**Tethered four-winged hummingbird robot for flight research**

**Who needs it, and why**
- University groups who study flapping flight need a robot that hovers and steers as a hummingbird does, under tracking cameras.
- We are a small firm and build each one to order, about 10 a year.

**What it must do**
- Hover indoors for several minutes, beating its wings at about 35 times a second.
- Lift a 15 g test weight for a short hop.
- Tilt both ways and turn on command, using its wings alone.

**Size and mass**
- Stay within 200 × 200 mm seen from above, wings beating, to suit small flight cages.
- Stand no more than 140 mm high, tracking markers included.
- Weigh no more than 30 g without tether and test weight.

**What it must work with**
- A bench supply of 15 V, limited to 3 A; mean power up to 24 W.
- A two-wire serial link to the ground computer. Power and commands come up the tether, so there is no battery.
- The cameras need four reflective balls of 6 mm, in a layout that looks different from every side.

**Environment and care**
- Dry laboratory air, 15 to 30 °C.
- A damaged wing can be replaced at the customer's bench without scrapping the body.

**Cost**
- A premium instrument: flight performance comes before price, but the yearly number can't carry special tooling.

**The maker**
- A precision instrument workshop. No mould or die pays at this number.
- Its finest gear hob is module 0.3.

# The design

**1. What lift asks of the wings**

The 30 g limit isn't what holds the mass down; lift is. I aim at 24 g, so the hop must lift 39 g. The tether's copper adds about 2 g for each metre that hangs.

The cage allows a span of 200 mm. I take 170 mm, with wing tips 70.5 mm from their shafts. Each film has 1,145 mm², and its lift acts as if at a radius of 41 mm.

- Hover, ±70° at 35 Hz: peak speed there is 1.22 × 220 × 0.041 = 11 m/s. At a lift coefficient of 1, four wings give 17 gf, so 24 g needs 1.4.
- Hop, ±78° at 37 Hz: the same sum gives 23.6 gf, so 39 g needs 1.65.

A film at 35° to the air gives about 1.7 at best. Hover is reasonable; the hop is at the edge. With the robot at 25 g and half a metre of tether it must lift 41 g, which needs 1.74: too much.

**2. Four wings over a 200 mm square**

Two pairs side by side on one level would each sweep 70 mm to either side of their shafts. That makes the robot 280 mm long. Wings of 50 mm would fit, but lift falls with about the fourth power of length, to a quarter.

So I stack the pairs, 53.5 mm apart, and cross them at 90°. The lower pair then tilts the robot one way and the upper pair the other, by unequal strokes; unequal half strokes turn it. Both pairs use the same module, 36 mm high. The board stands on edge in the gap between them.

**3. One motor for each wing**

One motor and a crank for each pair would fix the stroke, and steering would need servos. Four reversing motors steer by themselves, at 2.5 g each.

- The motor is a 6 × 20 mm brushless type, 12 Ω and 1.75 N·mm/A, with Hall sensors.
- Hover needs an estimated 4.6 N·mm rms at each wing. Driven directly, that is 2.6 A and over 80 W of heat in each motor.
- Through 9:1 at 95%, the motor's lasting 0.55 N·mm gives 4.7 N·mm, and 0.6 A gives 9.0 N·mm.
- In the hop the motor peaks at 27,200 rpm. Back-EMF of 5.0 V plus 7.2 V in a cold winding is 12.2 V. At 105 °C the sum is about 14.5 V, which leaves only 0.5 V of the supply's 15 V for shunt, bridge and tether, so the hop is flown before the windings are hot.

With the module 0.3 hob, 7 and 63 teeth put the centres 10.5 mm apart. A full wheel would cut into the wing root, which hangs through its plane, so the wheel becomes a sector.

**4. A spring to turn the wing round**

Wing, spar and rotor have about 3.1e-7 kg·m² at the wing shaft. Reversing them at ±70° and 35 Hz takes 18 N·mm, twice the motor's peak. A torsion spring of 15 N·mm/rad does it instead, and the motor only makes good what the air takes.

The spring is 0.75 mm music wire, 6.2 mm in mean diameter, with 10.6 free coils. It sees 480 MPa in hover and about 580 MPa at ±85°, against an estimated fatigue limit of 610 MPa. It sits round the shaft, under the sector. Only its straight legs are held, so glue doesn't alter its rate.

**5. Wings that flip by themselves**

A pitch servo on each wing would add mass where it costs most. Instead, 23 µm polyester film turns freely on a 1 mm carbon tube, and air and inertia flip it. A cloth patch between film and shaft comes taut at about 55° of pitch, which leaves the film at 35° to the air. Carbon strips stiffen the film.

**6. Gear centres in a body of printed parts**

Printed sockets are too loose to set a gear mesh. One nylon frame in each module therefore holds both motors and guides both wing shafts, and one jig reams all four bores. The bearing housings float on 0.8 mm carbon rods until the shafts line them up; only then are they glued.

Frames and blocks thread onto a 1.7 mm square carbon spine, whose shape keys the two modules at right angles. The frame is PA12, because clear resin would creep on motor cans at 80 °C. Bare cans that hot would burn whoever picks the robot up after a flight, so five upright ribs of the frame stand 0.9 mm proud round the outer half of each can. Between them a 12 mm fingertip that keeps its round shape stays about 0.6 mm off the metal, and the draught still gets through. By estimate the ribs pass on as much heat as the metal they cover. All twenty add 0.2 g.

Each shaft is a 1.5 mm pin in two 1.5 × 4 × 1.2 mm ball bearings. Two steel pins carry torque from sector to hub, so the shaft carries none. The hub's nose passes lift into the upper bearing.

**7. Board, leads and tether**

The board, 39 × 16.5 mm, sits on two pegs, 0.8 mm clear of the conducting spine. Each motor has a flat eight-way lead to a socket on the board's back. Four 0.25 mm wires carry power and two of 0.12 mm carry commands. They are glued into an eye just under the board, so that a tug on the tether doesn't reach the solder.

**8. Markers**

Four 6 mm balls ride on two crossed 1 mm carbon rods and a mast. One rod has a ball at each end, the other only one, so no turn lays the layout onto itself.

**Making, at ten a year**

- Frames: sintered PA12, reamed; the spine's seat is broached, for a close fit.
- Blocks, housings, hubs, saddle and balls: printed resin. Bearing seats and hub bores are reamed, as they need a true fit.
- Sectors: black acetal, turned, hobbed as whole wheels, then milled open.
- Pinions: brass, turned, broached and hobbed.
- Springs: coiled and stress-relieved, as they work both ways.
- Films and patches: laser-cut, with sleeves formed hot and taped shut.
- Shafts: cut from ground stainless rod.
- Bought: motors, bearings, pins, sockets, leads, tape and carbon stock.

**Assembly**

1. Tape the films' sleeves; glue on veins and patches.
2. Glue the motors into their frames, post-cure, and bond the pinions.
3. Put the bridges together dry, with their bearings glued in.
4. Stand the spine in the foot block and slide on the first frame.
5. Lower sector, hub, spar and spring over the frame's post, meshed at mid-stroke. Slide on the wing.
6. Add the top bridge, push the shafts in from above, then wick glue into the rod sockets.
7. Add saddle and board, then the upper module, turned 90°.
8. Plug in the leads, solder the tether, and fit the markers.

To change a film and its patch, debonder frees the root sleeve and tip collar, and the shaft is pushed out from below. On the upper module the leads under the shafts are unclipped first, and the pin must be under 1.3 mm thick to pass their sockets. Motors and frames stay bonded.

**Check against the brief**

- Hover for minutes at 35 Hz: missed by the sum. It takes 4.6 of 4.7 N·mm at 24 g, but 4.6 × 26 / 24 = 5.0 at 25 g with half a metre of tether. Motors with more torque must be found. If they and longer wings use up the 5 g left under the limit, hover takes 4.6 × 31 / 24 = 5.9, and more again for the wings' longer lever, so it must be tested with both in place. At 24 g, windings should reach about 105 °C, and only in the wings' own draught, so I order them for 125 °C.
- 15 g hop: missed by the sum, 1.74 against 1.7 at best, or 46 / 23.6 = 1.95 with the robot at 30 g. Both ignore the upper pair's downwash on the lower. The wings must be longer, for which the cage leaves 15 mm at each tip; their length has to be worked out together with motors and spring, then tested.
- Steering: to be tested. The Hall sensors give only one count per 6.7° of stroke; how to find the angle between counts must be worked out first.
- Room seen from above: met as drawn, 170 of 200 mm each way.
- Height: met, 121 of 140 mm.
- Mass: met by estimate as drawn, 24 to 25 g; the pieces add up to 23.7 g before the board's chips, glue and solder. With new motors and longer wings it must be weighed again.
- Supply: power met by calculation; voltage to be tested, as it is tight with hot windings. In the hop each motor takes about 2.2 W of cold winding loss and 1.5 W of work, 15 W for four. Hot windings add a few watts, still under 24 W. Current is met as drawn: 4 × 0.6 = 2.4 A at peak and under 0.1 A for the board, of 3 A. New motors and wings need these sums again.
- Serial link: met, two wires.
- Markers: met for layout and size, four balls of 6 mm. Their paint isn't reflective in the model yet; a reflective coating must be specified.
- Wing replacement: met for film and patch, with debonder. Not shown for a broken spar: lifted straight, its hub meets the bridge rods after 2.2 mm, but the spring needs about 10 mm to clear its post. A way past the rods must be worked out.
- Laboratory air, 15 to 30 °C: to be tested at 30 °C, where the windings have least in hand.
- No special tooling: met for moulds and dies, which no part needs. Two small broaches and the reaming jigs remain open, to be priced and put to the buyer.
- Price: not costed.

Still open before release:

- The trailing corners of a pair pass an estimated 2.7 mm apart at ±78°. Only the controller keeps them apart, and one Hall count moves a corner 2 to 3 mm. It needs finer sensing or a wider gap; then the flip wants checking under a strobe.
- The spring has about 5% in hand at full stroke, on an estimated limit. Its life isn't shown until samples are cycled at ±85°.
- The robot stands on a 60 mm landing rod and, to either side of it, on its two lower bearing housings, so a hard landing reaches the bearings. Feet must lift the housings clear.
- The ribs end 1 mm above each can's foot, to let its lead out. A finger pushed up under a module can still touch that hot edge, so customers are told to wait ten minutes before they reach there. By estimate the cans are then under 45 °C. The edge still needs a guard.
- A hard squeeze can press soft skin between the ribs onto the hot cans, so customers are told to hold the robot lightly for those ten minutes. Closer or taller ribs are needed.

**Too little torque and lift**

The model that follows still has the 2.5 g motors and the 170 mm span. Both hold up its release.

design.py (build123d, millimetres) builds the pieces and their assembly, and ends with product, the parts list, where each made piece names the folder of its shop programs. Its other words: bodies: what moves as one, the first standing still; joins: how the copies of a body hold; joints: a tree, each at 0 in the pose drawn; flexible: thin and springy; couples: gears, screws, belts and cables; springs: their two ends; cables: drawn only; order: each copy with the way it comes from, and how far; show: about six seconds of the product at work; slings: cloth or cord fast to two bodies; in_place: wound, tied or threaded where it sits; yearly: how many are made in a year; spec: the ratings, loads, sizes and flows of such a product; drives: what moves each axis; tools: tool points with their payload; balances: it walks, flies, swims or balances. Part 1 of 2:

FILE: design.py
"""Four-winged hummingbird robot: two resonant two-wing modules, crossed on a square carbon spine, with the board between them."""
from bisect import bisect
from math import acos, cos, degrees, dist, pi, radians, sin, tan

from build123d import *


# Gear stage, 9:1
GEAR_MODULE = 0.3
PRESSURE_ANGLE = 20
PINION_TEETH = 7
SECTOR_TEETH = 63  # of the whole wheel
PROFILE_SHIFT = 0.45  # plus on the pinion, minus on the sector
BACKLASH = 0.03  # on each gear; the mesh runs from 0.08 under to 0.09 over its centre distance
TOPPING = 0.05  # off the pinion's tips, which leaves them a land
PINION_WIDTH = 2
PINION_PLAY = 0.01  # all round the flatted shaft, for retaining compound
SECTOR_WIDTH = 1
SECTOR_BORE = 1.48  # reamed, 0.02 tight on the shaft
SECTOR_HALF_ANGLE = 108
SECTOR_APEX = -1  # where the two straight edges would meet
SPOKE_ANGLES = (-66, -22, 22, 66)
SPOKE_WIDTH = 0.9
WEB_R = 3.7
RIM_R = 8.1
CORNER_R = 0.55

# A module lies along x and stands on z = 0
MOTOR_X = 3.9
SHAFT_X = MOTOR_X + GEAR_MODULE * (PINION_TEETH + SECTOR_TEETH) / 2
MODULE_HEIGHT = 36
UPPER_Z = 53.5
UPPER_TURN = -90
MOTOR_Z = 5.5
COLLAR_Z = (12.2, 20.2)
SECTOR_Z = 29
PINION_Z = SECTOR_Z - (PINION_WIDTH - SECTOR_WIDTH) / 2
HUB_Z = SECTOR_Z + SECTOR_WIDTH
SPAR_Z = 31.7
STROKE = 85  # each way from the spring's centre
PAIR_STROKE = 78  # the most that the two wings of a pair sweep in the mean, so that their trailing corners stay apart as they flip
PITCH = 55  # each way from upright: the film meets the air at 35 degrees, where its drag is 0.7 of its lift
BEAT_HZ = 35
REST_PITCH = 20  # at rest, with the root patch slack

# Brushless motor
MOTOR_D = 6
MOTOR_LENGTH = 20
MOTOR_NOSE = (3.5, 0.6)  # diameter, height
MOTOR_MAGNET = (2.8, 14)  # diameter, length
MOTOR_SHAFT_D = 1
MOTOR_SHAFT_OUT = 5
MOTOR_FLAT = (0.4, 2)  # from the axis, length; the pinion stops on its shoulder

# Pultruded carbon. Foot block, frame, tether block, saddle, cross block, frame and marker hub stack face to face on the spine.
GLUE_PLAY = 0.2  # on the diameter, in printed sockets
SETTING_ROOM = 0.3  # behind the ends of rods and spine: the housings float until the shafts, guided by the frame, have put them in line
LEAD_IN = 0.3
ROD_D = 1
SOCKET_D = ROD_D + GLUE_PLAY
SPINE_SIDE = 1.7  # the square keys everything on it
SPINE_SEAT = SPINE_SIDE + GLUE_PLAY
SPINE_FIT = 1.75  # the frames' broached seat, which squares the two modules within 2 degrees
SPINE_BORE = 1
SPINE_LENGTH = 87.5
BRIDGE_ROD_D = 0.8
BRIDGE_SOCKET_D = BRIDGE_ROD_D + GLUE_PLAY
BRIDGE_ROD_LENGTH = 23
BRIDGE_ROD_Y = 1.3
BRIDGE_ROD_Z = 1.4
LANDING_ROD_LENGTH = 60

# Motor frame
MOTOR_SEAT_D = 6.03  # for the 6 mm motor can, with room for glue
COLLAR_D = 7.9
COLLAR_HEIGHT = 2.3
WAIST_WIDTH = 3.6
COLUMN_WIDTH = 1.8  # two strips along the spine, from block to block
LEDGE_HEIGHT = 0.8  # the motors stand on it
RIB_WIDTH = 1.6
GUARD_RIB = 0.8  # square ribs that keep fingers off the hot cans
GUARD_R = 3.1  # their inner face, clear of the reamer for the motor's seat
GUARD_Z = (6.5, 26.2)  # from just above the motors' leads to past the top of the can
GUARD_ANGLES = (-90, -45, 0, 45, 90)  # from outward; the column and the other motor shield the inner side
ARM_WIDTH = 6.6
ARM_CHEEK = 1.5  # widens the arm along the slot, whose outer wall the spring's fixed leg bears on
ARM_ROOT = 1  # from the motor's axis
FLOOR_HEIGHT = 1.5  # under the spring
WELL_D = 7.5  # round the spring
BEAK_WIDTH = 5.2
BEAK_X = (2.9, 3.7, 4.4)  # from the shaft: its back, the start of its taper, the middle of its round tip
BEAK_TIP_D = 2
GUIDE_D = 3.4  # a post inside the spring
GUIDE_BORE = 1.56  # reamed in one jig with the motor's seat, so that the frame alone sets the gears' centres
GUIDE_TOP = SECTOR_Z - 0.3

# Bearing 681X, its housing, and the shaft, which is a dry hinge pin with a collar for its head
SHAFT_D = 1.5
SHAFT_LENGTH = 36
SHAFT_COLLAR_D = 2.2
SHAFT_COLLAR_BORE = 1.55
SHAFT_COLLAR_LENGTH = 0.8
BEARING_D = 4
BEARING_WIDTH = 1.2
INNER_RING_D = 2.2
BALL_RACE = (1.35, 0.35)  # radius of the balls' circle, and of a ball
HOUSING_D = 5.2
HOUSING_HEIGHT = 2.5
HOUSING_LIP = 0.6
HOUSING_EYE_D = 3.3
HOUSING_TAIL = 5.4
HOUSING_TAIL_HEIGHT = 2.2
SHAFT_TOP = MODULE_HEIGHT - HOUSING_LIP + SHAFT_COLLAR_LENGTH

# Blocks on the spine
BLOCK_D = 6.4
BLOCK_END_D = 4.4
BLOCK_OVERHANG = 0.2  # past the module's end; the board slides in sideways between two blocks
BLOCK_TOP = MOTOR_Z - LEDGE_HEIGHT
EYE_AT = (3.1, 2.6)  # grips the tether near the centre of mass
EYE_D = (3, 1.2)  # outside, bore
EYE_Z = (32.2, 34)
FOOT_LENGTH = 11
FOOT_WIDTH = 4
FOOT_HEIGHT = 3

# Wing hub
HUB_D = 4.8
HUB_HEIGHT = 3
HUB_FOOT_HEIGHT = 2
HUB_NOSE_D = (3.2, 2.4)  # root, tip; it carries the lift into the upper bearing's inner ring
HUB_NOSE_TOP = MODULE_HEIGHT - HOUSING_LIP - BEARING_WIDTH - HUB_Z
HUB_BORE = 1.51  # reamed, a push fit on the shaft
HUB_PIN_HOLE_D = 1.1  # the pins are potted in epoxy
HUB_ARM = 6.5
HUB_ARM_D = (2.6, 2.4)  # root, tip
PIN_D = 0.8
PIN_LENGTH = 3
PIN_HOLE_D = 0.79  # reamed, 0.01 tight in the acetal
PINS = [(-1.8, 1.7), (-1.8, -1.7)]

# Torsion spring, 14.8 N mm/rad: with 3.1e-7 kg m2 of wing, spar and rotor it resonates at 35 Hz
WIRE_D = 0.75  # stress-relieved music wire: 480 MPa each way in hover and 580 at full stroke, under its fatigue limit of 610
COIL_R = 3.1
COIL_PITCH = 0.85
COIL_START = 260  # where the fixed leg leaves the coil
COIL_END = 123  # where the moving leg leaves it
COIL_ANGLE = 11 * 360 + COIL_END - COIL_START
COIL_HEIGHT = COIL_PITCH * COIL_ANGLE / 360
LEG_FREE = 3.4  # both legs are straight and held from here outward, so that every coil is free and none is glued
LOW_LEG = 6  # lies in a slot of the frame, and ends in a toe
HIGH_LEG = 6.8  # pressed into the sector's pad
HIGH_LEG_Z = SECTOR_Z - 0.6
COIL_Z = HIGH_LEG_Z - COIL_HEIGHT
TOE_BEND_R = 1.1
FLOOR_Z = round(COIL_Z - WIRE_D, 1)
ARM_Z = FLOOR_Z - FLOOR_HEIGHT
LEG_SLOT = 0.85  # glue only fills its play, and is loaded in compression
TOE_HOLE_D = 0.8
LEG_HOLE_D = 0.73  # reamed, 0.02 tight in the acetal
PAD = (2.6, 3.6, 1.7)  # under the sector: width, length, height
COIL_FOOT = Rot(0, 0, COIL_START) * Pos(COIL_R, 0, 0)  # y runs along the wire
COIL_HEAD = Rot(0, 0, COIL_END) * Pos(COIL_R, 0, 0)
SPRING_TIPS = ((COIL_FOOT * Pos(0, -LOW_LEG, ARM_Z)).position, (COIL_HEAD * Pos(0, HIGH_LEG, HIGH_LEG_Z)).position)

# Wing: (distance from the shaft, height over the spar's axis)
SPAR_START = 1.5
SPAR_LENGTH = 69
SPAR_BORE = 0.5
SPAR_COLLAR_D = 1.8
SPAR_COLLAR_BORE = 1.05
SPAR_COLLAR_LENGTH = 1.3
FILM = 0.023  # 92 gauge polyester
SLEEVE_R = 0.6
SLEEVE_WRAP = 225  # then the flap runs back to the sheet, bends flat and is taped down on it
SEAM_R = 0.5
SEAM_WIDTH = 2
TAPE = 0.025
FILM_SEAM_START = 10  # clear of the root patch
FILM_ROOT = 8
FILM_TIP = 69
FILM_END_PLAY = 0.2
FILM_OUTLINE = [(FILM_ROOT, 0), (FILM_ROOT, -1.2), (7, -2.2), (18.6, -25.3), (56, -16.8), (69.3, -13.6), (FILM_TIP, 0)]
VEIN_THICKNESS = 0.15
VEIN_WIDTH = 0.6
ROOT_VEIN_WIDTH = 0.8
ROOT_VEIN = ((7.7, -2.4), (19, -24.8))
MIDDLE_VEIN = ((10.5, -1.2), (55.6, -16.4))
TIP_VEIN = ((50.4, -1), (68.9, -13.2))
LONG_VEIN = ((20.4, -24), (66.6, -1.2))
VEIN_RAMP = 3  # where the long vein climbs over another
PATCH = 0.05
PATCH_R = SLEEVE_R - PATCH
PATCH_SLEEVE_R = 0.85  # the shaft slides in freely
CREASE_ANGLE = -3  # from the chord, on a ray from where spar and shaft cross; this slack is used up at 55 degrees of pitch
CREASE_SPAN = (16.5, 20)
PATCH_LAP = [(17.8, -21), (8.4, -2.2), (6.4, -2.2), (6.6, -13.5), (5, -16)]
PATCH_SLEEVE_SPAN = (-27.8, -15.3)  # along the shaft, from the spar
PATCH_SEAM_SPAN = (-21.8, -15.8)

# Marker cross
MARKER_HUB_D = 8.4
MARKER_HUB_Z = 86
MARKER_HUB_HEIGHT = 7
MARKER_NIPPLE = (2.6, 10)  # diameter, height over the hub's underside
MARKER_SLEEVE = (5, 2.4, 5.8)  # root diameter, tip diameter, reach
CROSS_ROD_LENGTH = 72
CROSS_ROD_Z = 89.8
LONG_ROD_LENGTH = 94
LONG_ROD_Z = 91.5
LONG_ROD_TURN = -58
MAST_Z = 92.7
MAST_LENGTH = 28
BALL_D = 6
BALL_OFFSET = 2.3  # the balls ride on the side of their rods
CROSS_BALL_X = -31
LONG_BALL_X = 46
MAST_BALL_Z = 115

# Board, on edge against a saddle on the spine
BOARD_LENGTH = 39
BOARD_HEIGHT = 16.5
BOARD_THICKNESS = 0.8
BOARD_CORNER_R = 0.6
BOARD_Z = (UPPER_Z + MODULE_HEIGHT) / 2
SADDLE_SIDE = 3.3  # keeps the board's copper off the carbon
SADDLE_LENGTH = UPPER_Z - MODULE_HEIGHT - 2 * BLOCK_OVERHANG
PEG_D = 1
PEGS = [(0, -6.7), (0, 6.7)]  # on the board
TETHER_HOLE_D = 0.5
TETHER_PITCH = 1.5
TETHER_HOLES = [(-18.2 + TETHER_PITCH * column, 6.9 - TETHER_PITCH * row) for row in range(3) for column in range(2)]  # TX, RX, ground twice, +15 V twice
LEAD_WIDTH = 4.5  # eight ways at 0.5 mm pitch
LEAD_THICKNESS = 0.15
LEAD_TONGUE = (3.5, 0.3)  # length, and thickness with its stiffener: the FH34 socket takes 0.3 +-0.03
LEAD_SOCKET = (6, 3.2, 1)  # Hirose FH34SRJ-8S-0.5SH
LEAD_SOCKET_DEPTH = 2
LEAD_SOCKETS = [(6.2, -6.2, 0), (13, -6.2, 0), (-13, 2, 180), (13, 2, 180)]  # on the board's back: x, y, mouth down (0) or up; 5 mm are free before each mouth

UPRIGHT = (Align.CENTER, Align.CENTER, Align.MIN)


def polar(radius, angle):
    return radius * cos(radians(angle)), radius * sin(radians(angle))


def point(place, x=0, y=0, z=0):
    return (place * Pos(x, y, z)).position


def way(place, x=0, y=0, z=0):
    return point(place, x, y, z) - point(place)


def tip_radius(teeth, shift):
    return GEAR_MODULE * (teeth / 2 + 1 + shift) - (TOPPING if shift > 0 else 0)


def gear_outline(teeth, shift):
    """An involute spur wheel with a tooth on +x."""
    alpha = radians(PRESSURE_ANGLE)
    pitch_r = GEAR_MODULE * teeth / 2
    base_r, tip_r = pitch_r * cos(alpha), tip_radius(teeth, shift)
    root_r = pitch_r + (shift - 1.25) * GEAR_MODULE
    foot_r = max(base_r, root_r)
    thickness = GEAR_MODULE * (pi / 2 + 2 * shift * tan(alpha)) - BACKLASH

    def flank(radius, middle, side):
        roll = acos(min(base_r / radius, 1))
        return polar(radius, middle + side * degrees(thickness / (2 * pitch_r) + tan(alpha) - alpha - tan(roll) + roll))

    with BuildSketch() as wheel:
        with BuildLine():
            for k in range(teeth):
                middle = 360 * k / teeth
                for side in (-1, 1):
                    ThreePointArc(*(flank(r, middle, side) for r in (foot_r, (foot_r + tip_r) / 2, tip_r)))
                    if root_r < base_r:
                        Line(flank(root_r, middle, side), flank(foot_r, middle, side))
                RadiusArc(flank(tip_r, middle, -1), flank(tip_r, middle, 1), -tip_r)
                RadiusArc(flank(root_r, middle, 1), flank(root_r, middle + 360 / teeth, -1), -root_r)
        make_face()
    return wheel.sketch


def sector_fan():
    """What is left of the wheel's plane when the side toward the wing is cut away."""
    r = tip_radius(SECTOR_TEETH, -PROFILE_SHIFT)
    x, y = polar(r, 180 - SECTOR_HALF_ANGLE)
    with BuildSketch() as fan:
        Polygon((SECTOR_APEX, 0), (2 * x - SECTOR_APEX, 2 * y), (-2 * r, 2 * y), (-2 * r, -2 * y), (2 * x - SECTOR_APEX, -2 * y), align=None)
    return fan.sketch


def sector_blank():
    """The sector before its teeth are cut: rim, spokes, web and boss."""
    fan = sector_fan()
    with BuildSketch() as windows:
        add(fan)
        offset(amount=-SPOKE_WIDTH, kind=Kind.INTERSECTION)
        Circle(RIM_R, mode=Mode.INTERSECT)
        Circle(WEB_R, mode=Mode.SUBTRACT)
        Polygon((0, 0), *(polar(2 * RIM_R, 180 + angle) for angle in SPOKE_ANGLES[1:3]), align=None, mode=Mode.SUBTRACT)  # closed over the spring's pad
        for angle in SPOKE_ANGLES:
            Rectangle(2 * RIM_R, SPOKE_WIDTH, rotation=180 + angle, align=(Align.MIN, Align.CENTER), mode=Mode.SUBTRACT)
        fillet(windows.vertices(), CORNER_R)
    with BuildSketch() as blank:
        Circle(tip_radius(SECTOR_TEETH, -PROFILE_SHIFT))
        add(fan, mode=Mode.INTERSECT)
        Circle(HUB_D / 2)
        fillet([v for v in blank.vertices() if 0.1 < abs(v.Y) < WEB_R], CORNER_R)
        add(windows.sketch, mode=Mode.SUBTRACT)
    return blank.sketch


def sector_pad():
    with BuildSketch() as pad:
        with Locations(COIL_HEAD * Pos(0, LEG_FREE + PAD[1] / 2)):
            RectangleRounded(PAD[0], PAD[1], CORNER_R)
    return pad.sketch


def make_sector_gear():
    """With a pad underneath that grips the spring's moving leg."""
    blank, wheel, pad = sector_blank(), gear_outline(SECTOR_TEETH, -PROFILE_SHIFT), sector_pad()
    with BuildPart() as sector:
        with BuildSketch():
            add(wheel)
            add(blank, mode=Mode.INTERSECT)
        extrude(amount=SECTOR_WIDTH)
        extrude(pad, amount=PAD[2], dir=(0, 0, -1))
        Hole(SECTOR_BORE / 2)
        with Locations(*PINS):
            Hole(PIN_HOLE_D / 2)
        with Locations(COIL_HEAD * Pos(0, 0, HIGH_LEG_Z - SECTOR_Z) * Rot(90, 0, 0)):
            Hole(LEG_HOLE_D / 2)
    return sector.part


def pinion_bore():
    with BuildSketch() as bore:
        Circle(MOTOR_SHAFT_D / 2 + PINION_PLAY)
        with Locations((MOTOR_FLAT[0] + PINION_PLAY, 0)):
            Rectangle(MOTOR_SHAFT_D, MOTOR_SHAFT_D, align=(Align.MIN, Align.CENTER), mode=Mode.SUBTRACT)
    return bore.sketch


def make_pinion():
    wheel, bore = gear_outline(PINION_TEETH, PROFILE_SHIFT), pinion_bore()
    with BuildPart() as pinion:
        extrude(wheel, amount=PINION_WIDTH, dir=(0, 0, 1))
        extrude(bore, amount=PINION_WIDTH, mode=Mode.SUBTRACT)
    return pinion.part


def spring_arm():
    """About the wing shaft: a cradle with the beak, a slot for the spring's fixed leg, and the post that guides the shaft."""
    root = MOTOR_X + ARM_ROOT - SHAFT_X
    back, shoulder, tip = BEAK_X
    with BuildSketch() as beak:
        with BuildLine():
            Polyline((shoulder, -BEAK_WIDTH / 2), (back, -BEAK_WIDTH / 2), (back, BEAK_WIDTH / 2), (shoulder, BEAK_WIDTH / 2))
            CenterArc((tip, 0), BEAK_TIP_D / 2, -90, 180)
        make_hull()
    with BuildPart() as arm:
        with BuildSketch(Plane.XY.offset(ARM_Z)):
            Polygon((root, -ARM_WIDTH / 2), (0, -ARM_WIDTH / 2), (back, -BEAK_WIDTH / 2), (back, BEAK_WIDTH / 2), (0, ARM_WIDTH / 2), (root, ARM_WIDTH / 2), align=None)
        extrude(amount=FLOOR_HEIGHT)
        with BuildSketch(Plane.XY.offset(ARM_Z)):
            Polygon((root, -ARM_WIDTH / 2), (-back, -ARM_WIDTH / 2 - ARM_CHEEK), (-back, ARM_WIDTH / 2), (root, ARM_WIDTH / 2), align=None)
        extrude(amount=COLLAR_Z[1] - ARM_Z)
        with BuildSketch(Plane.XY.offset(ARM_Z)):
            add(beak.sketch)
        extrude(amount=COLLAR_Z[1] + COLLAR_HEIGHT - ARM_Z)
        with Locations((0, 0, FLOOR_Z)):
            Cylinder(WELL_D / 2, MODULE_HEIGHT, align=UPRIGHT, mode=Mode.SUBTRACT)
            Cylinder(GUIDE_D / 2, GUIDE_TOP - FLOOR_Z, align=UPRIGHT)
        with Locations((0, 0, GUIDE_TOP)):
            CounterSinkHole(GUIDE_BORE / 2, GUIDE_BORE / 2 + LEAD_IN, counter_sink_angle=90)
        with BuildSketch(Plane(COIL_FOOT * Plane.YZ.location)):
            bed = COIL_Z - WIRE_D / 2
            Polygon((0, bed), (0, COLLAR_Z[1]), (-LOW_LEG - LEG_SLOT / 2, COLLAR_Z[1]), (-LOW_LEG - LEG_SLOT / 2, bed - TOE_BEND_R), (-LOW_LEG, bed - TOE_BEND_R), (TOE_BEND_R - LOW_LEG, bed), align=None)
        extrude(amount=LEG_SLOT / 2, both=True, mode=Mode.SUBTRACT)
        with Locations(SPRING_TIPS[0]):
            Hole(TOE_HOLE_D / 2)
    return arm.part


def make_motor_frame():
    """Two figure-of-eight collars round the motors, with finger guards, on a column that stands between two blocks, and an arm for each spring and shaft."""
    arm = spring_arm()
    with BuildPart() as frame:
        with BuildSketch(*(Plane.XY.offset(z) for z in COLLAR_Z)) as collar:
            with GridLocations(2 * MOTOR_X, 0, 2, 1):
                Circle(COLLAR_D / 2)
            Rectangle(2 * MOTOR_X, WAIST_WIDTH)
            fillet([v for v in collar.vertices() if abs(v.X) < MOTOR_X], CORNER_R)
        extrude(amount=COLLAR_HEIGHT)
        with Locations((0, 0, COLLAR_Z[0] + COLLAR_HEIGHT)):  # ribs join the lower collar to the arms
            Box(2 * MOTOR_X + COLLAR_D - GLUE_PLAY, RIB_WIDTH, ARM_Z - COLLAR_Z[0] - COLLAR_HEIGHT, align=UPRIGHT)
        with PolarLocations(SHAFT_X, 2):
            add(arm)
        with Locations(*((x, 0, COLLAR_Z[1] + COLLAR_HEIGHT) for x in (-MOTOR_X, MOTOR_X))):
            CounterSinkHole(MOTOR_SEAT_D / 2, MOTOR_SEAT_D / 2 + LEAD_IN, counter_sink_angle=90)
        with Locations(*(Rot(0, 0, end) * Pos(MOTOR_X, 0, GUARD_Z[0]) * Rot(0, 0, angle) * Pos(GUARD_R, 0, 0) for end in (0, 180) for angle in GUARD_ANGLES)):
            Box(GUARD_RIB, GUARD_RIB, GUARD_Z[1] - GUARD_Z[0], align=(Align.MIN, Align.CENTER, Align.MIN))
        with Locations((0, 0, BLOCK_TOP)):
            Box(COLUMN_WIDTH, WAIST_WIDTH, MODULE_HEIGHT - 2 * BLOCK_TOP, align=UPRIGHT)
            Cylinder(BLOCK_END_D / 2, LEDGE_HEIGHT, align=UPRIGHT)
            Box(SPINE_FIT, SPINE_FIT, LEDGE_HEIGHT, align=UPRIGHT, mode=Mode.SUBTRACT)
        with Locations((0, 0, MOTOR_Z)):  # above the ledge the spine's seat opens into both bores
            Box(MOTOR_X, SPINE_FIT, MODULE_HEIGHT, align=UPRIGHT, mode=Mode.SUBTRACT)
    return frame.part


def make_bearing_housing():
    """The end of a bridge: a seat 4 H7 for the 681X bearing, which opens toward the module, and two rod sockets."""
    socket_floor = BRIDGE_ROD_LENGTH / 2 + SETTING_ROOM - SHAFT_X
    with BuildPart() as housing:
        Cylinder(HOUSING_D / 2, HOUSING_HEIGHT, align=UPRIGHT)
        fillet(housing.edges().group_by(Axis.Z)[0], 0.3)
        with BuildSketch(Plane.YZ.offset(socket_floor + HOUSING_LIP)):
            with Locations((0, BRIDGE_ROD_Z)):
                SlotCenterToCenter(2 * BRIDGE_ROD_Y, HOUSING_TAIL_HEIGHT)
        extrude(amount=-HOUSING_TAIL - socket_floor - HOUSING_LIP)
        with Locations((0, 0, HOUSING_HEIGHT)):
            CounterBoreHole(HOUSING_EYE_D / 2, BEARING_D / 2, HOUSING_HEIGHT - HOUSING_LIP)
        chamfer(housing.faces().sort_by(Axis.Z)[-1].inner_wires()[0].edges(), LEAD_IN)
        with BuildSketch(Plane.YZ.offset(socket_floor)):
            with Locations((-BRIDGE_ROD_Y, BRIDGE_ROD_Z), (BRIDGE_ROD_Y, BRIDGE_ROD_Z)):
                Circle(BRIDGE_SOCKET_D / 2)
        extrude(amount=-HOUSING_TAIL, mode=Mode.SUBTRACT)
        chamfer([mouth.edge() for mouth in housing.faces().sort_by(Axis.X)[0].inner_wires()], LEAD_IN)
    return housing.part


def mouths(part, *ends):
    """The edges of the spine's seat, in a piece's lowest (0) or highest (-1) face."""
    return [edge for end in ends for edge in part.faces().filter_by(Plane.XY).sort_by(Axis.Z)[end].inner_wires()[0].edges()]


def bead_section(bottom):
    """Half the section of a block."""
    with BuildSketch(Plane.XZ) as section:
        with BuildLine():
            Polyline((BLOCK_END_D / 2, bottom), (0, bottom), (0, BLOCK_TOP), (BLOCK_END_D / 2, BLOCK_TOP))
            ThreePointArc((BLOCK_END_D / 2, BLOCK_TOP), (BLOCK_D / 2, (bottom + BLOCK_TOP) / 2), (BLOCK_END_D / 2, bottom))
        make_face()
    return section.sketch


def make_cross_block():
    """Holds a bridge's two rods against the sides of the spine."""
    section = bead_section(-BLOCK_OVERHANG)
    with BuildPart() as block:
        revolve(section, Axis.Z)
        with BuildSketch(Plane.YZ):
            with Locations((0, BRIDGE_ROD_Z)):
                SlotCenterToCenter(2 * BRIDGE_ROD_Y, BRIDGE_ROD_D + GLUE_PLAY)
        extrude(amount=BLOCK_D, both=True, mode=Mode.SUBTRACT)
        Box(SPINE_SEAT, SPINE_SEAT, 3 * MOTOR_Z, mode=Mode.SUBTRACT)
        chamfer(mouths(block, 0, -1), LEAD_IN)
    return block.part


def make_tether_block():
    """The cross block under the board, with an eye that the tether is glued into; it is fitted upside down."""
    plain = make_cross_block()
    with BuildPart() as block:
        add(plain)
        with Locations((EYE_AT[0], -EYE_AT[1], MODULE_HEIGHT - EYE_Z[1])):
            Cylinder(EYE_D[0] / 2, EYE_Z[1] - EYE_Z[0], align=UPRIGHT)
            Hole(EYE_D[1] / 2)
    return block.part


def make_foot_block():
    """The lowest cross block, with a saddle over the landing rod."""
    section = bead_section(0)
    with BuildPart() as block:
        with BuildSketch():
            SlotOverall(FOOT_LENGTH, FOOT_WIDTH, rotation=90)
        extrude(amount=FOOT_HEIGHT)
        fillet(block.edges().group_by(Axis.Z)[-1], 1.5)
        revolve(section, Axis.Z)
        with BuildSketch(Plane.YZ):
            with Locations((0, BRIDGE_ROD_Z)):
                SlotCenterToCenter(2 * BRIDGE_ROD_Y, BRIDGE_ROD_D + GLUE_PLAY)
        extrude(amount=BLOCK_D, both=True, mode=Mode.SUBTRACT)
        with BuildSketch(Plane.XZ):
            SlotOverall(2 * ROD_D, ROD_D + GLUE_PLAY, rotation=90)
        extrude(amount=FOOT_LENGTH, both=True, mode=Mode.SUBTRACT)
        Box(SPINE_SEAT, SPINE_SEAT, 3 * MOTOR_Z, mode=Mode.SUBTRACT)
        Box(SPINE_SEAT, BLOCK_END_D, 2 * BRIDGE_ROD_Z, mode=Mode.SUBTRACT)  # glue well where the rods cross
        chamfer(mouths(block, -1), LEAD_IN)
    return block.part


def make_board_saddle():
    """A sleeve on the spine between the two modules; its pegs locate the board."""
    with BuildPart() as saddle:
        with BuildSketch():
            RectangleRounded(SADDLE_SIDE, SADDLE_SIDE, LEAD_IN)
            Rectangle(SPINE_SEAT, SPINE_SEAT, mode=Mode.SUBTRACT)
        extrude(amount=SADDLE_LENGTH / 2, both=True)
        chamfer(mouths(saddle, 0, -1), LEAD_IN)
        with BuildSketch(Plane.YZ.offset(SADDLE_SIDE / 2)):
            with Locations(*PEGS):
                Circle(PEG_D / 2)
        extrude(amount=BOARD_THICKNESS + LEAD_IN)
        chamfer(saddle.edges().group_by(Axis.X)[-1], LEAD_IN)
    return saddle.part


def make_wing_hub():
    """Stands on the sector; takes its two pins and the spar."""
    spar_z = SPAR_Z - HUB_Z
    with BuildPart() as hub:
        with BuildSketch() as foot:
            Circle(WEB_R)
            Rectangle(WEB_R, 2 * WEB_R, align=(Align.MAX, Align.CENTER), mode=Mode.INTERSECT)
            fillet(foot.vertices().group_by(Axis.X)[-1], 1.2)
        extrude(amount=HUB_FOOT_HEIGHT)
        Cylinder(HUB_D / 2, HUB_HEIGHT, align=UPRIGHT)
        fillet(hub.edges().group_by(Axis.Z)[-1], 0.6)
        with Locations((0, 0, HUB_HEIGHT)):
            Cone(HUB_NOSE_D[0] / 2, HUB_NOSE_D[1] / 2, HUB_NOSE_TOP - HUB_HEIGHT, align=UPRIGHT)
        for x, d in zip((SPAR_START, HUB_ARM), HUB_ARM_D):
            with BuildSketch(Plane.YZ.offset(x)):
                with Locations((0, spar_z)):
                    Circle(d / 2)
        loft()
        with BuildSketch(Plane.XZ):  # web under the arm
            Polygon((SPAR_START, 0), (HUB_D / 2, 0), (HUB_ARM - 0.5, spar_z - 0.8), (SPAR_START, spar_z - 0.8), align=None)
        extrude(amount=RIB_WIDTH / 2, both=True)
        with BuildSketch(Plane.YZ.offset(SPAR_START)):
            with Locations((0, spar_z)):
                Circle(SOCKET_D / 2)
        extrude(amount=HUB_ARM, mode=Mode.SUBTRACT)
        chamfer(hub.faces().sort_by(Axis.X)[-1].inner_wires()[0].edges(), LEAD_IN)
        Hole(HUB_BORE / 2)
        with Locations(*PINS):
            Hole(HUB_PIN_HOLE_D / 2)
    return hub.part


def make_wing_shaft():
    with BuildPart() as shaft:
        Cylinder(SHAFT_D / 2, SHAFT_LENGTH, align=UPRIGHT)
        chamfer(shaft.edges().filter_by(GeomType.CIRCLE), LEAD_IN)
    return shaft.part


def tube(outside, bore, length):
    with BuildPart() as part:
        Cylinder(outside / 2, length, align=UPRIGHT)
        Hole(bore / 2)
    return part.part


def make_shaft_collar():
    return tube(SHAFT_COLLAR_D, SHAFT_COLLAR_BORE, SHAFT_COLLAR_LENGTH)


def make_spar_collar():
    return tube(SPAR_COLLAR_D, SPAR_COLLAR_BORE, SPAR_COLLAR_LENGTH)


def make_spar():
    return tube(ROD_D, SPAR_BORE, SPAR_LENGTH)


def make_bearing_inner_ring():
    with BuildPart() as ring:
        add(tube(INNER_RING_D, SHAFT_D, BEARING_WIDTH))
        with Locations((0, 0, BEARING_WIDTH / 2)):
            Torus(BALL_RACE[0], BALL_RACE[1] + 0.02, mode=Mode.SUBTRACT)
    return ring.part


def make_bearing_outer_ring():
    with BuildPart() as ring:
        add(tube(BEARING_D, HOUSING_EYE_D - 0.1, BEARING_WIDTH))
        with Locations((0, 0, BEARING_WIDTH / 2)):
            Torus(*BALL_RACE)
    return ring.part


def make_drive_pin():
    with BuildPart() as pin:
        Cylinder(PIN_D / 2, PIN_LENGTH, align=UPRIGHT)
        chamfer(pin.edges().filter_by(GeomType.CIRCLE), 0.08)
    return pin.part


def make_torsion_spring():
    """Open coils round the shaft, between two straight legs; the lower one ends in a toe."""
    halves = round(COIL_ANGLE / 180)
    low, high = point(COIL_FOOT, 0, -LEG_FREE, COIL_Z), point(COIL_HEAD, 0, LEG_FREE, HIGH_LEG_Z)
    with BuildPart() as spring:
        with BuildLine() as wire:
            coil = Helix(COIL_PITCH, COIL_HEIGHT, COIL_R, center=(0, 0, COIL_Z), mode=Mode.PRIVATE).rotate(Axis.Z, COIL_START)
            FilletPolyline(SPRING_TIPS[0], point(COIL_FOOT, 0, -LOW_LEG, COIL_Z), low, radius=TOE_BEND_R)
            Spline(low, coil @ 0, tangents=[way(COIL_FOOT, y=1), coil % 0])
            for k in range(halves):
                add(coil.edge().trim(k / halves, (k + 1) / halves))
            Spline(coil @ 1, high, tangents=[coil % 1, way(COIL_HEAD, y=1)])
            Line(high, SPRING_TIPS[1])
        with BuildSketch(Plane(SPRING_TIPS[0])):
            Circle(WIRE_D / 2)
        sweep(path=wire.wire())
    return spring.part


def seam(radius, thickness):
    """A sleeve's straight run from its wrap to its seam's bend, and how far from its axis the seam begins."""
    back, bend = radians(SLEEVE_WRAP - 180), SEAM_R + thickness
    tail = (radius * (1 + cos(back)) - TAPE - bend * (1 - cos(back))) / sin(back)
    return tail, (radius + bend) * sin(back) + tail * cos(back)


def sleeve(place, radius, thickness, span, seam_span):
    """A closed pocket along x of its place, on the edge of a sheet that hangs toward -z at y = -radius."""
    tail, reach = seam(radius, thickness)
    axis, seam_axis = Axis((0, 0, 0), (-1, 0, 0)), Axis((0, TAPE + thickness + SEAM_R - radius, -reach), (1, 0, 0))
    with BuildSketch() as strip:
        with Locations((span[0], -radius)):
            Rectangle(span[1] - span[0], thickness, align=(Align.MIN, Align.MAX))
    wrapped = strip.face().rotate(axis, SLEEVE_WRAP)
    back = way(Rot(-SLEEVE_WRAP, 0, 0), z=1)
    with BuildPart() as pocket:
        revolve(strip.face(), axis, SLEEVE_WRAP)
        extrude(wrapped, amount=tail, dir=back)
        revolve(wrapped.translate(back * tail), seam_axis, SLEEVE_WRAP - 180)
        with Locations((seam_span[0], TAPE - radius, -reach)):
            Box(seam_span[1] - seam_span[0], thickness, SEAM_WIDTH, align=(Align.MIN, Align.MIN, Align.MAX))
    return place * pocket.part


def make_seam_tape(span):
    with BuildPart() as tape:
        Box(span[1] - span[0], TAPE, SEAM_WIDTH)
    return tape.part


# The film's back face, in the wing's coordinates; its normal points to the veins' side
FILM_PLANE = Plane.XZ.offset(SLEEVE_R)
FILM_SEAM_SPAN = (FILM_SEAM_START, FILM_TIP)


def make_right_membrane():
    pocket = sleeve(Location(), SLEEVE_R, FILM, (FILM_ROOT, FILM_TIP), FILM_SEAM_SPAN)
    with BuildPart() as film:
        with BuildSketch(FILM_PLANE):
            Polygon(*FILM_OUTLINE, align=None)
        extrude(amount=FILM)
        add(pocket)
    return film.part


def mirrored(piece):
    with BuildPart() as other:
        mirror(piece, about=Plane.XZ)
    return other.part


def make_left_membrane():
    return mirrored(make_right_membrane())


# The root patch at rest: a lap on the film's back, a crease, and an upright web that ends in a sleeve round the shaft
CREASE = Axis((0, 0, 0), (sin(radians(CREASE_ANGLE)), 0, -cos(radians(CREASE_ANGLE))))
SHAFT_DOWN = Axis((0, 0, 0), (0, sin(radians(REST_PITCH)), -cos(radians(REST_PITCH))))
WEB_ANGLE = CREASE.direction.get_angle(SHAFT_DOWN.direction)
CREASE_FOLD = SHAFT_DOWN.direction.cross(CREASE.direction).get_angle(FILM_PLANE.z_dir)
WEB_PLANE = Plane(Location((0, 0, 0), CREASE.direction, CREASE_FOLD) * Plane.XZ.offset(PATCH_R).location)
SLEEVE_AXIS = Axis(WEB_PLANE.z_dir * (PATCH_R - PATCH_SLEEVE_R), SHAFT_DOWN.direction)
PATCH_PLACE = Pos(SHAFT_DOWN.direction * (SLEEVE_AXIS.position.Y / SHAFT_DOWN.direction.Y) - SLEEVE_AXIS.position)  # along the film, until the sleeve is on the shaft
CREASE_ENDS = [polar(r, CREASE_ANGLE - 90) for r in CREASE_SPAN]
SLEEVE_ENDS = [polar(r, CREASE_ANGLE + 90 - WEB_ANGLE) for r in reversed(PATCH_SLEEVE_SPAN)]
PATCH_SLEEVE = Plane(SLEEVE_AXIS.position, x_dir=-SHAFT_DOWN.direction, z_dir=SHAFT_DOWN.direction.cross(WEB_PLANE.z_dir)).location


def make_right_root_patch():
    pocket = sleeve(PATCH_SLEEVE, PATCH_SLEEVE_R, PATCH, PATCH_SLEEVE_SPAN, PATCH_SEAM_SPAN)
    with BuildPart() as patch:
        with BuildSketch(Plane.XZ.offset(PATCH_R)):
            Polygon(*CREASE_ENDS, *PATCH_LAP, align=None)
        extrude(amount=PATCH)
        revolve(patch.faces().sort_by_distance(CREASE.direction * sum(CREASE_SPAN) / 2).filter_by(lambda face: face.area < 1)[0], CREASE, CREASE_FOLD)
        with BuildSketch(WEB_PLANE):
            Polygon(*SLEEVE_ENDS, *reversed(CREASE_ENDS), align=None)
        extrude(amount=PATCH)
        add(pocket)
    return patch.part


def make_left_root_patch():
    return mirrored(make_right_root_patch())


def make_vein(ends, width=VEIN_WIDTH):
    with BuildPart() as vein:
        Box(dist(*ends), width, VEIN_THICKNESS, align=(Align.MIN, Align.CENTER, Align.MIN))
    return vein.part


def make_long_vein():
    """Laid last, over the middle and the tip vein."""
    under = [(0, 0)]
    for other in (MIDDLE_VEIN, TIP_VEIN):
        crossing = Edge.make_line(*LONG_VEIN).find_intersection_points(Edge.make_line(*other))[0]
        x = (crossing - Vector(LONG_VEIN[0])).length
        under += [(x - VEIN_RAMP, 0), (x - 1, VEIN_THICKNESS), (x + 1, VEIN_THICKNESS), (x + VEIN_RAMP, 0)]
    under.append((dist(*LONG_VEIN), 0))
    with BuildPart() as vein:
        with BuildSketch(Plane.XZ):
            Polygon(*under, *((x, z + VEIN_THICKNESS) for x, z in reversed(under)), align=None)
        extrude(amount=VEIN_WIDTH / 2, both=True)
    return vein.part


def make_rod(length, d=ROD_D):
    """Along x, about its middle."""
    with BuildPart() as rod:
        with BuildSketch(Plane.YZ):
            Circle(d / 2)
        extrude(amount=length / 2, both=True)
    return rod.part


def make_spine():
    with BuildPart() as spine:
        Box(SPINE_SIDE, SPINE_SIDE, SPINE_LENGTH, align=UPRIGHT)
        chamfer(spine.edges().filter_by(Axis.Z, reverse=True), GLUE_PLAY)
        Hole(SPINE_BORE / 2)
    return spine.part


def make_marker_hub():
    """Caps the spine, holds the top bridge, and carries both marker rods and the mast."""
    nipple_d, top = MARKER_NIPPLE
    root_d, tip_d, reach = MARKER_SLEEVE
    neck = MARKER_HUB_Z - (UPPER_Z + MODULE_HEIGHT - BLOCK_TOP)  # down to the upper frame's column
    with BuildPart() as hub:
        with BuildSketch(Plane.YZ):
            with BuildLine():
                Polyline((BLOCK_D / 2, 0), (0, 0), (0, top), (nipple_d / 2, top), (nipple_d / 2, MARKER_HUB_HEIGHT))
                ThreePointArc((nipple_d / 2, MARKER_HUB_HEIGHT), (MARKER_HUB_D / 2, 2.8), (BLOCK_D / 2, 0))
            make_face()
        revolve(axis=Axis.Z)
        Cylinder(BLOCK_END_D / 2, neck, align=(Align.CENTER, Align.CENTER, Align.MAX))
        with Locations((0, 0, CROSS_ROD_Z - MARKER_HUB_Z)):
            with Locations(Rot(0, 90, 0), Rot(0, -90, 0)):
                Cone(root_d / 2, tip_d / 2, reach, align=UPRIGHT)
        for z, turn in ((CROSS_ROD_Z, 0), (LONG_ROD_Z, LONG_ROD_TURN)):
            with Locations(Pos(0, 0, z - MARKER_HUB_Z) * Rot(0, 0, turn) * Rot(0, 90, 0)):
                Hole(SOCKET_D / 2)
        with Locations((0, 0, MAST_Z - MARKER_HUB_Z)):
            Cylinder(SOCKET_D / 2, top, align=UPRIGHT, mode=Mode.SUBTRACT)
        with BuildSketch(Plane.XZ):
            with Locations((0, UPPER_Z + MODULE_HEIGHT - BRIDGE_ROD_Z - MARKER_HUB_Z)):
                SlotCenterToCenter(2 * BRIDGE_ROD_Y, BRIDGE_ROD_D + GLUE_PLAY)
        extrude(amount=MARKER_HUB_D, both=True, mode=Mode.SUBTRACT)
        with Locations((0, 0, -neck)):
            Box(SPINE_SEAT, SPINE_SEAT, ROD_D + SPINE_LENGTH + SETTING_ROOM - MARKER_HUB_Z + neck, align=UPRIGHT, mode=Mode.SUBTRACT)
        chamfer(mouths(hub, 0), LEAD_IN)
    return hub.part


def make_marker_ball():
    """With a groove along x underneath, for its rod."""
    with BuildPart() as ball:
        Sphere(BALL_D / 2)
        with BuildSketch(Plane.YZ):
            with Locations((0, ROD_D / 2 - BALL_OFFSET - BALL_D / 2)):
                SlotOverall(BALL_D, ROD_D + GLUE_PLAY, rotation=90)
        extrude(amount=BALL_D, both=True, mode=Mode.SUBTRACT)
    return ball.part


def make_motor_stator():
    """Can, winding, Hall sensors and bearings; stands on its rear face."""
    with BuildPart() as stator:
        Cylinder(MOTOR_D / 2, MOTOR_LENGTH, align=UPRIGHT)
        chamfer(stator.edges().filter_by(GeomType.CIRCLE), LEAD_IN)
        with Locations((0, 0, MOTOR_LENGTH)):
            Cylinder(MOTOR_NOSE[0] / 2, MOTOR_NOSE[1], align=UPRIGHT)
        with Locations((0, 0, 1)):
            Cylinder(MOTOR_SHAFT_D / 2 + 0.02, MOTOR_LENGTH, align=UPRIGHT, mode=Mode.SUBTRACT)
        with Locations((0, 0, MOTOR_LENGTH / 2)):
            Cylinder(MOTOR_MAGNET[0] / 2 + 0.15, MOTOR_MAGNET[1] + 0.1, mode=Mode.SUBTRACT)
    return stator.part


def make_motor_rotor():
    with BuildPart() as rotor:
        with Locations((0, 0, 1.5)):
            Cylinder(MOTOR_SHAFT_D / 2, MOTOR_LENGTH + MOTOR_SHAFT_OUT - 1.5, align=UPRIGHT)
        with Locations((MOTOR_FLAT[0], 0, MOTOR_LENGTH + MOTOR_SHAFT_OUT)):
            Box(MOTOR_SHAFT_D, MOTOR_SHAFT_D, MOTOR_FLAT[1], align=(Align.MIN, Align.CENTER, Align.MAX), mode=Mode.SUBTRACT)
        with Locations((0, 0, MOTOR_LENGTH / 2)):
            Cylinder(MOTOR_MAGNET[0] / 2, MOTOR_MAGNET[1])
    return rotor.part


def make_control_board():
    with BuildPart() as board:
        with BuildSketch():
            RectangleRounded(BOARD_LENGTH, BOARD_HEIGHT, BOARD_CORNER_R)
        extrude(amount=BOARD_THICKNESS)
        with Locations(*TETHER_HOLES):
            Hole(TETHER_HOLE_D / 2)
        with Locations(*PEGS):
            Hole((PEG_D + GLUE_PLAY) / 2)
    return board.part


def make_lead_socket():
    """Its mouth looks toward -y, and its ways count from -x; the flap is drawn shut on the lead."""
    with BuildPart() as socket:
        Box(*LEAD_SOCKET, align=UPRIGHT)
        with Locations((0, -LEAD_SOCKET[1] / 2, LEAD_SOCKET[2] / 2)):
            Box(LEAD_WIDTH + 0.06, 2 * LEAD_SOCKET_DEPTH, LEAD_TONGUE[1], mode=Mode.SUBTRACT)
    return socket.part


# Where things stand. Drives 1 to 4: lower right, lower left, upper front, upper rear.
MODULES = [Pos(0, 0, 0), Pos(0, 0, UPPER_Z) * Rot(0, 0, UPPER_TURN)]
OVERTURNED = Pos(0, 0, MODULE_HEIGHT) * Rot(180, 0, 0)
ENDS = [Rot(0, 0, 0), Rot(0, 0, 180)]
BRIDGES = [module * level for module in MODULES for level in (Pos(0, 0, 0), OVERTURNED)]
HOUSINGS = [bridge * end * Pos(SHAFT_X, 0, 0) for bridge in BRIDGES for end in ENDS]
MOTORS = [module * end * Pos(MOTOR_X, 0, 0) for module in MODULES for end in ENDS]
SHAFTS = [module * end * Pos(SHAFT_X, 0, 0) for module in MODULES for end in ENDS]
HANDS = (1, -1, 1, -1)
SPARS = [shaft * Pos(0, 0, SPAR_Z) * Rot(0, 90, 0) for shaft in SHAFTS]
WINGS = [shaft * Pos(0, 0, SPAR_Z) * Rot(-hand * REST_PITCH, 0, 0) for shaft, hand in zip(SHAFTS, HANDS)]
BOARD = Pos(SADDLE_SIDE / 2, 0, BOARD_Z) * Plane.YZ.location
SOCKETS = [BOARD * Pos(x, y) * Rot(0, 0, turn) * Rot(0, 180, 0) for x, y, turn in LEAD_SOCKETS]
LONG_ROD = Pos(0, 0, LONG_ROD_Z) * Rot(0, 0, LONG_ROD_TURN)

# Each flat lead from its motor's rear cap to just short of its tongue: (a point on its middle, the way from its conductor 1 to its conductor 8).
# Conductor 1 is on the left as a lead leaves its motor. Each twist is laid so that it meets way 1 of the socket, with the contacts toward the board.
LOWER_TAB_Z = MOTOR_Z - LEAD_THICKNESS / 2
UPPER_TAB_Z = UPPER_Z + LOWER_TAB_Z
LEAD_WAYS = [
    [((4.7, 2.9, LOWER_TAB_Z), (1, 0, 0)), ((4.4, 5.2, 7.4), (1, -0.1, 0.1)), ((3.7, 6, 12), (0.9, -0.4, 0.2)), ((2.4, 6.3, 17), (0.6, -0.8, 0.1)), ((1, 6.3, 21.6), (0.3, -0.9, 0)),
     ((0.4, 6.2, 26.5), (0.1, -1, 0)), ((0.8, 6.2, 30.5), (0, -1, 0))],
    [((-4.7, 2.9, LOWER_TAB_Z), (1, 0, 0)), ((-4.5, 6.2, 7.6), (1, 0.1, -0.1)), ((-4, 8, 12.2), (1, 0.1, -0.1)), ((-3.4, 9.4, 17), (1, -0.2, -0.1)), ((-2.2, 10.8, 21.7), (0.8, -0.5, -0.1)),
     ((-0.5, 12.2, 26.3), (0.6, -0.8, -0.1)), ((0.9, 12.9, 30.4), (0.3, -0.9, 0))],
    [((-2.4, -4.7, UPPER_TAB_Z), (0, 1, 0)), ((-5.4, -5, 58.3), (0.2, 0.8, -0.5)), ((-6.5, -6.8, 56.2), (0.6, 0.5, -0.6)), ((-5.8, -9.3, 54.2), (0.6, 0.7, -0.4)), ((-3.4, -11.5, 53), (0.5, 0.9, -0.1)),
     ((-0.7, -12.7, 52.3), (0.2, 1, 0.1))],
    [((2.4, 4.7, UPPER_TAB_Z), (0, -1, 0)), ((5.8, 5.6, 59.4), (0.2, -0.6, 0.8)), ((8.6, 7.8, 60.2), (0, -0.1, 1)), ((9.2, 9.6, 60.4), (0, 0, 1)), ((7.6, 10.9, 60.5), (0, 0, 1)), ((3.5, 10.6, 60.4), (0, 0.2, 1)),
     ((-1, 10.4, 59.4), (-0.3, 0.5, 0.8)), ((-4.2, 11.2, 56.6), (-0.2, 0.9, 0.3)), ((-3.8, 12.3, 53.4), (-0.1, 1, 0.1)), ((-0.7, 12.9, 52.3), (0, 1, 0))],
]
LEAD_EXITS = [(0, 1, 0), (0, 1, 0), (-1, 0, 0), (1, 0, 0)]


def make_motor_lead(drive):
    """A polyimide ribbon as it lies: a tab under the motor's rear cap, a free loop, and a straight, stiffened tongue in the socket."""
    socket, (tongue, thickness) = SOCKETS[drive], LEAD_TONGUE
    heel = Pos(0, LEAD_SOCKET_DEPTH - LEAD_SOCKET[1] / 2 - tongue, (LEAD_SOCKET[2] - thickness) / 2)
    leaving, entering = Vector(LEAD_EXITS[drive]), way(socket, y=1)
    points = [Vector(p) for p, _ in LEAD_WAYS[drive]] + [point(socket * heel, z=LEAD_THICKNESS / 2)]
    widths = [Vector(w).normalized() for _, w in LEAD_WAYS[drive]] + [way(socket, x=1)]
    assert widths[0] == leaving.cross(Vector(0, 0, 1)) and all(a.dot(b) > 0 for a, b in zip(widths, widths[1:])), "conductor 1 must meet way 1"
    with BuildLine() as line:
        Line(points[0] - leaving * MOTOR_D / 2, points[0])
        loop = Spline(*points, tangents=[leaving, entering], tangent_scalars=(1, 1)).edge()
    middle = line.wire()
    marks = [(MOTOR_D / 2 + loop.param_at_point(p) * loop.length) / middle.length for p in points]
    count, sections = round(middle.length / 0.7), []
    for share in (n / count for n in range(count + 1)):
        k = min(max(bisect(marks, share), 1), len(marks) - 1)
        twist = min(max((share - marks[k - 1]) / (marks[k] - marks[k - 1]), 0), 1)
        width = (widths[k - 1] * (1 - twist) + widths[k] * twist).normalized()
        normal = (middle % share).cross(width).normalized()
        sections.append([middle @ share + width * u * LEAD_WIDTH / 2 + normal * v * LEAD_THICKNESS / 2 for u, v in ((-1, -1), (1, -1), (1, 1), (-1, 1))])
    rails = [Edge.make_spline(list(corners), parameters=list(range(count + 1))) for corners in zip(*sections)]
    skin = [Face.make_surface_from_curves(rails[k - 1], rails[k]) for k in range(4)]
    ends = [Face(Wire.make_polygon(sections[k])) for k in (0, -1)]
    with BuildPart() as lead:
        add(Solid(Shell(skin + ends)).fix())
        with Locations(socket * heel):
            Box(LEAD_WIDTH, tongue, thickness, align=(Align.CENTER, Align.MIN, Align.MIN))
    return lead.part


def tape_places(sleeve_place, radius, thickness, span):
    """The middle of a sleeve's seam, on each of the four wings."""
    x, y, z = point(sleeve_place, sum(span) / 2, TAPE / 2 - radius, -seam(radius, thickness)[1] - SEAM_WIDTH / 2)
    along, down = way(sleeve_place, x=1), way(sleeve_place, z=1)
    return [wing * Plane((x, hand * y, z), x_dir=(along.X, hand * along.Y, along.Z), z_dir=(down.X, hand * down.Y, down.Z)).location for wing, hand in zip(WINGS, HANDS)]


SPAR_SEAMS = tape_places(Location(), SLEEVE_R, FILM, FILM_SEAM_SPAN)
ROOT_SEAMS = tape_places(PATCH_PLACE * PATCH_SLEEVE, PATCH_SLEEVE_R, PATCH, PATCH_SEAM_SPAN)


def vein_places(ends):
    """A vein on the outer face of each of the four films."""
    (x0, z0), (x1, z1) = ends
    return [wing * Plane((x0, -hand * (SLEEVE_R + FILM), z0), x_dir=(x1 - x0, 0, z1 - z0), z_dir=(0, -hand, 0)).location for wing, hand in zip(WINGS, HANDS)]

if __name__ == "__main__":
    housing, block, collar, ball, stator = make_bearing_housing(), make_cross_block(), make_spar_collar(), make_marker_ball(), make_motor_stator()
    frame, rotor, pinion, sector, hub = make_motor_frame(), make_motor_rotor(), make_pinion(), make_sector_gear(), make_wing_hub()
    shaft, head, spring, pin, spar = make_wing_shaft(), make_shaft_collar(), make_torsion_spring(), make_drive_pin(), make_spar()
    inner_ring, outer_ring, bridge_rod, socket = make_bearing_inner_ring(), make_bearing_outer_ring(), make_rod(BRIDGE_ROD_LENGTH, BRIDGE_ROD_D), make_lead_socket()
    assembly = Compound(children=[
        Pos(0, 0, 0) * make_foot_block(),  # Foot block-1
        Pos(0, 0, ROD_D / 2) * Rot(0, 0, 90) * make_rod(LANDING_ROD_LENGTH),  # Landing rod-1
        Pos(0, 0, ROD_D) * make_spine(),  # Spine-1
        BRIDGES[1] * make_tether_block(),  # Tether block-1
        BRIDGES[2] * block,  # Cross block-1
        *[bridge * Pos(0, y, BRIDGE_ROD_Z) * bridge_rod for bridge in BRIDGES for y in (-BRIDGE_ROD_Y, BRIDGE_ROD_Y)],  # Bridge rod
        *[place * housing for place in HOUSINGS[:2] + HOUSINGS[4:]],  # Bearing housing
        *[place * housing for place in HOUSINGS[2:4]],  # Pink bearing housing
        *[place * Pos(0, 0, HOUSING_LIP) * outer_ring for place in HOUSINGS],  # Bearing outer ring
        *[place * Pos(0, 0, HOUSING_LIP) * inner_ring for place in HOUSINGS],  # Bearing inner ring
        *[module * frame for module in MODULES],  # Motor frame
        *[place * Pos(0, 0, MOTOR_Z) * stator for place in MOTORS[:2]],  # Lower motor stator
        *[place * Pos(0, 0, MOTOR_Z) * stator for place in MOTORS[2:]],  # Upper motor stator
        *[place * Pos(0, 0, MOTOR_Z) * rotor for place in MOTORS],  # Motor rotor
        *[place * Pos(0, 0, PINION_Z) * pinion for place in MOTORS],  # Pinion
        *[place * Pos(0, 0, SHAFT_TOP - SHAFT_LENGTH) * shaft for place in SHAFTS],  # Wing shaft
        *[place * Pos(0, 0, SHAFT_TOP - SHAFT_COLLAR_LENGTH) * head for place in SHAFTS],  # Shaft collar
        *[place * spring for place in SHAFTS],  # Torsion spring
        *[place * Pos(0, 0, SECTOR_Z) * sector for place in SHAFTS],  # Sector gear
        *[place * Pos(x, y, SECTOR_Z) * pin for place in SHAFTS for x, y in PINS],  # Drive pin
        *[place * Pos(0, 0, HUB_Z) * hub for place in SHAFTS[:2]],  # Pink wing hub
        *[place * Pos(0, 0, HUB_Z) * hub for place in SHAFTS[2:]],  # Wing hub
        *[place * Pos(0, 0, SPAR_START) * spar for place in SPARS],  # Spar
        *[place * Pos(0, 0, HUB_ARM) * collar for place in SPARS],  # Root collar
        *[place * Pos(0, 0, FILM_TIP + FILM_END_PLAY) * collar for place in SPARS],  # Tip collar
        *[place * make_right_membrane() for place in WINGS[::2]],  # Right membrane
        *[place * make_left_membrane() for place in WINGS[1::2]],  # Left membrane
        *[place * PATCH_PLACE * make_right_root_patch() for place in WINGS[::2]],  # Right root patch
        *[place * PATCH_PLACE * make_left_root_patch() for place in WINGS[1::2]],  # Left root patch
        *[place * make_seam_tape(FILM_SEAM_SPAN) for place in SPAR_SEAMS],  # Spar seam tape
        *[place * make_seam_tape(PATCH_SEAM_SPAN) for place in ROOT_SEAMS],  # Root seam tape
        *[place * make_vein(ROOT_VEIN, ROOT_VEIN_WIDTH) for place in vein_places(ROOT_VEIN)],  # Root vein
        *[place * make_vein(MIDDLE_VEIN) for place in vein_places(MIDDLE_VEIN)],  # Middle vein
        *[place * make_vein(TIP_VEIN) for place in vein_places(TIP_VEIN)],  # Tip vein
        *[place * make_long_vein() for place in vein_places(LONG_VEIN)],  # Long vein
        Pos(0, 0, BOARD_Z) * make_board_saddle(),  # Board saddle-1
        BOARD * make_control_board(),  # Control board-1
        *[place * socket for place in SOCKETS],  # Lead socket
        Pos(0, 0, 0) * make_motor_lead(0),  # Right motor lead-1
        Pos(0, 0, 0) * make_motor_lead(1),  # Left motor lead-1
        Pos(0, 0, 0) * make_motor_lead(2),  # Front motor lead-1
        Pos(0, 0, 0) * make_motor_lead(3),  # Rear motor lead-1
        Pos(0, 0, MARKER_HUB_Z) * make_marker_hub(),  # Marker hub-1
        Pos(0, 0, CROSS_ROD_Z) * make_rod(CROSS_ROD_LENGTH),  # Short marker rod-1
        LONG_ROD * make_rod(LONG_ROD_LENGTH),  # Long marker rod-1
        Pos(0, 0, MAST_Z + MAST_LENGTH / 2) * Rot(0, 90, 0) * make_rod(MAST_LENGTH),  # Mast-1
        Pos(CROSS_BALL_X, 0, CROSS_ROD_Z + BALL_OFFSET) * ball,  # Marker ball-1
        LONG_ROD * Pos(LONG_BALL_X, 0, BALL_OFFSET) * ball,  # Marker ball-2
        LONG_ROD * Pos(-LONG_BALL_X, 0, BALL_OFFSET) * ball,  # Marker ball-3
        Pos(BALL_OFFSET, 0, MAST_BALL_Z) * Rot(0, 90, 0) * ball,  # Marker ball-4
    ])

# The copies of each drive and bridge, by name
SIDES = ("lower right", "lower left", "upper front", "upper rear")
STATORS = ["Lower motor stator-1", "Lower motor stator-2", "Upper motor stator-1", "Upper motor stator-2"]
HUBS = ["Pink wing hub-1", "Pink wing hub-2", "Wing hub-1", "Wing hub-2"]
FILMS = ["Right membrane-1", "Left membrane-1", "Right membrane-2", "Left membrane-2"]
PATCHES = ["Right root patch-1", "Left root patch-1", "Right root patch-2", "Left root patch-2"]
LEADS = ["Right motor lead-1", "Left motor lead-1", "Front motor lead-1", "Rear motor lead-1"]
BLOCKS = ["Foot block-1", "Tether block-1", "Cross block-1", "Marker hub-1"]
SEATS = ["Bearing housing-1", "Bearing housing-2", "Pink bearing housing-1", "Pink bearing housing-2", *(f"Bearing housing-{n}" for n in range(3, 7))]
BEARINGS = [(1, 3), (2, 4), (5, 7), (6, 8)]  # under and over each shaft
VEINS = ("Root vein", "Middle vein", "Tip vein", "Long vein")
UP, DOWN = [0, 0, 1], [0, 0, -1]


def put(copies, side=UP, travel=10):
    return {"put": [copies] if isinstance(copies, str) else copies, "from": side, "travel": travel}


def drive_bodies(k):
    n = k + 1
    return {
        f"{SIDES[k]} shoulder": [HUBS[k], f"Wing shaft-{n}", f"Shaft collar-{n}", f"Sector gear-{n}", f"Drive pin-{2 * n - 1}", f"Drive pin-{2 * n}", f"Spar-{n}", f"Root collar-{n}", f"Tip collar-{n}",
                                 *(f"Bearing inner ring-{b}" for b in BEARINGS[k])],
        f"{SIDES[k]} wing": [FILMS[k], PATCHES[k], f"Spar seam tape-{n}", f"Root seam tape-{n}", *(f"{vein}-{n}" for vein in VEINS)],
        f"{SIDES[k]} motor rotor": [f"Motor rotor-{n}", f"Pinion-{n}"],
    }


def drive_joints(k):
    side, rest = SIDES[k], HANDS[k] * REST_PITCH
    return [
        # The controller limits each wing to STROKE, and the mean of a pair to PAIR_STROKE; the teeth stay in mesh to 100 degrees
        {"name": f"{side} stroke", "type": "hinge", "on": "frame", "moves": f"{side} shoulder", "at": point(SHAFTS[k], z=SPAR_Z), "axis": UP, "range": [-STROKE, STROKE]},
        # Air and inertia flip the wing at each reversal, until root patch and film come taut
        {"name": f"{side} pitch", "type": "hinge", "on": f"{side} shoulder", "moves": f"{side} wing", "at": point(WINGS[k], x=FILM_ROOT), "axis": way(WINGS[k], x=1),
         "range": [rest - PITCH, rest + PITCH], "holds_by": "load"},
        {"name": f"{side} motor", "type": "hinge", "on": "frame", "moves": f"{side} motor rotor", "at": point(MOTORS[k], z=MOTOR_Z + MOTOR_LENGTH), "axis": UP},
    ]


# Glue: epoxy for 150 C on motors, frames and spine; the motors are post-cured in their frames for an hour at 100 C.
# Upper housings, springs, root sleeves and tip collars take cyanoacrylate, which debonder frees. With the shaft pushed out from below,
# its upper housing slides off the rods, and wing, sector and spring lift off the frame.
def drive_joins(k):
    n, frame = k + 1, f"Motor frame-{k // 2 + 1}"
    pins = [f"Drive pin-{2 * n - 1}", f"Drive pin-{2 * n}"]
    return [
        [STATORS[k], frame, "glue"], [f"Pinion-{n}", f"Motor rotor-{n}", "glue"],
        *([pin, f"Sector gear-{n}", "press"] for pin in pins), *([pin, HUBS[k], "glue"] for pin in pins),  # the pins drive in shear; the shaft carries no torque
        [f"Wing shaft-{n}", f"Sector gear-{n}", "press"], [f"Shaft collar-{n}", f"Wing shaft-{n}", "glue"], [f"Spar-{n}", HUBS[k], "glue"],
        [f"Root collar-{n}", f"Spar-{n}", "glue"], [f"Tip collar-{n}", f"Spar-{n}", "glue"],
        [f"Spar seam tape-{n}", FILMS[k], "glue"], [f"Root seam tape-{n}", PATCHES[k], "glue"],  # each tape closes a sleeve: sheet on one face, flap on the other
        [PATCHES[k], FILMS[k], "glue"], *([f"{vein}-{n}", FILMS[k], "glue"] for vein in VEINS),
        [PATCHES[k], f"Wing shaft-{n}", "glue"],  # one drop at the sleeve's lower end, wicked in once the shaft is home
        [f"Torsion spring-{n}", frame, "glue"],
        [f"Lead socket-{n}", "Control board-1", "solder"], [LEADS[k], f"Lead socket-{n}", "clamp"], [LEADS[k], STATORS[k], "solder"],  # the lead comes fitted to the motor
    ]
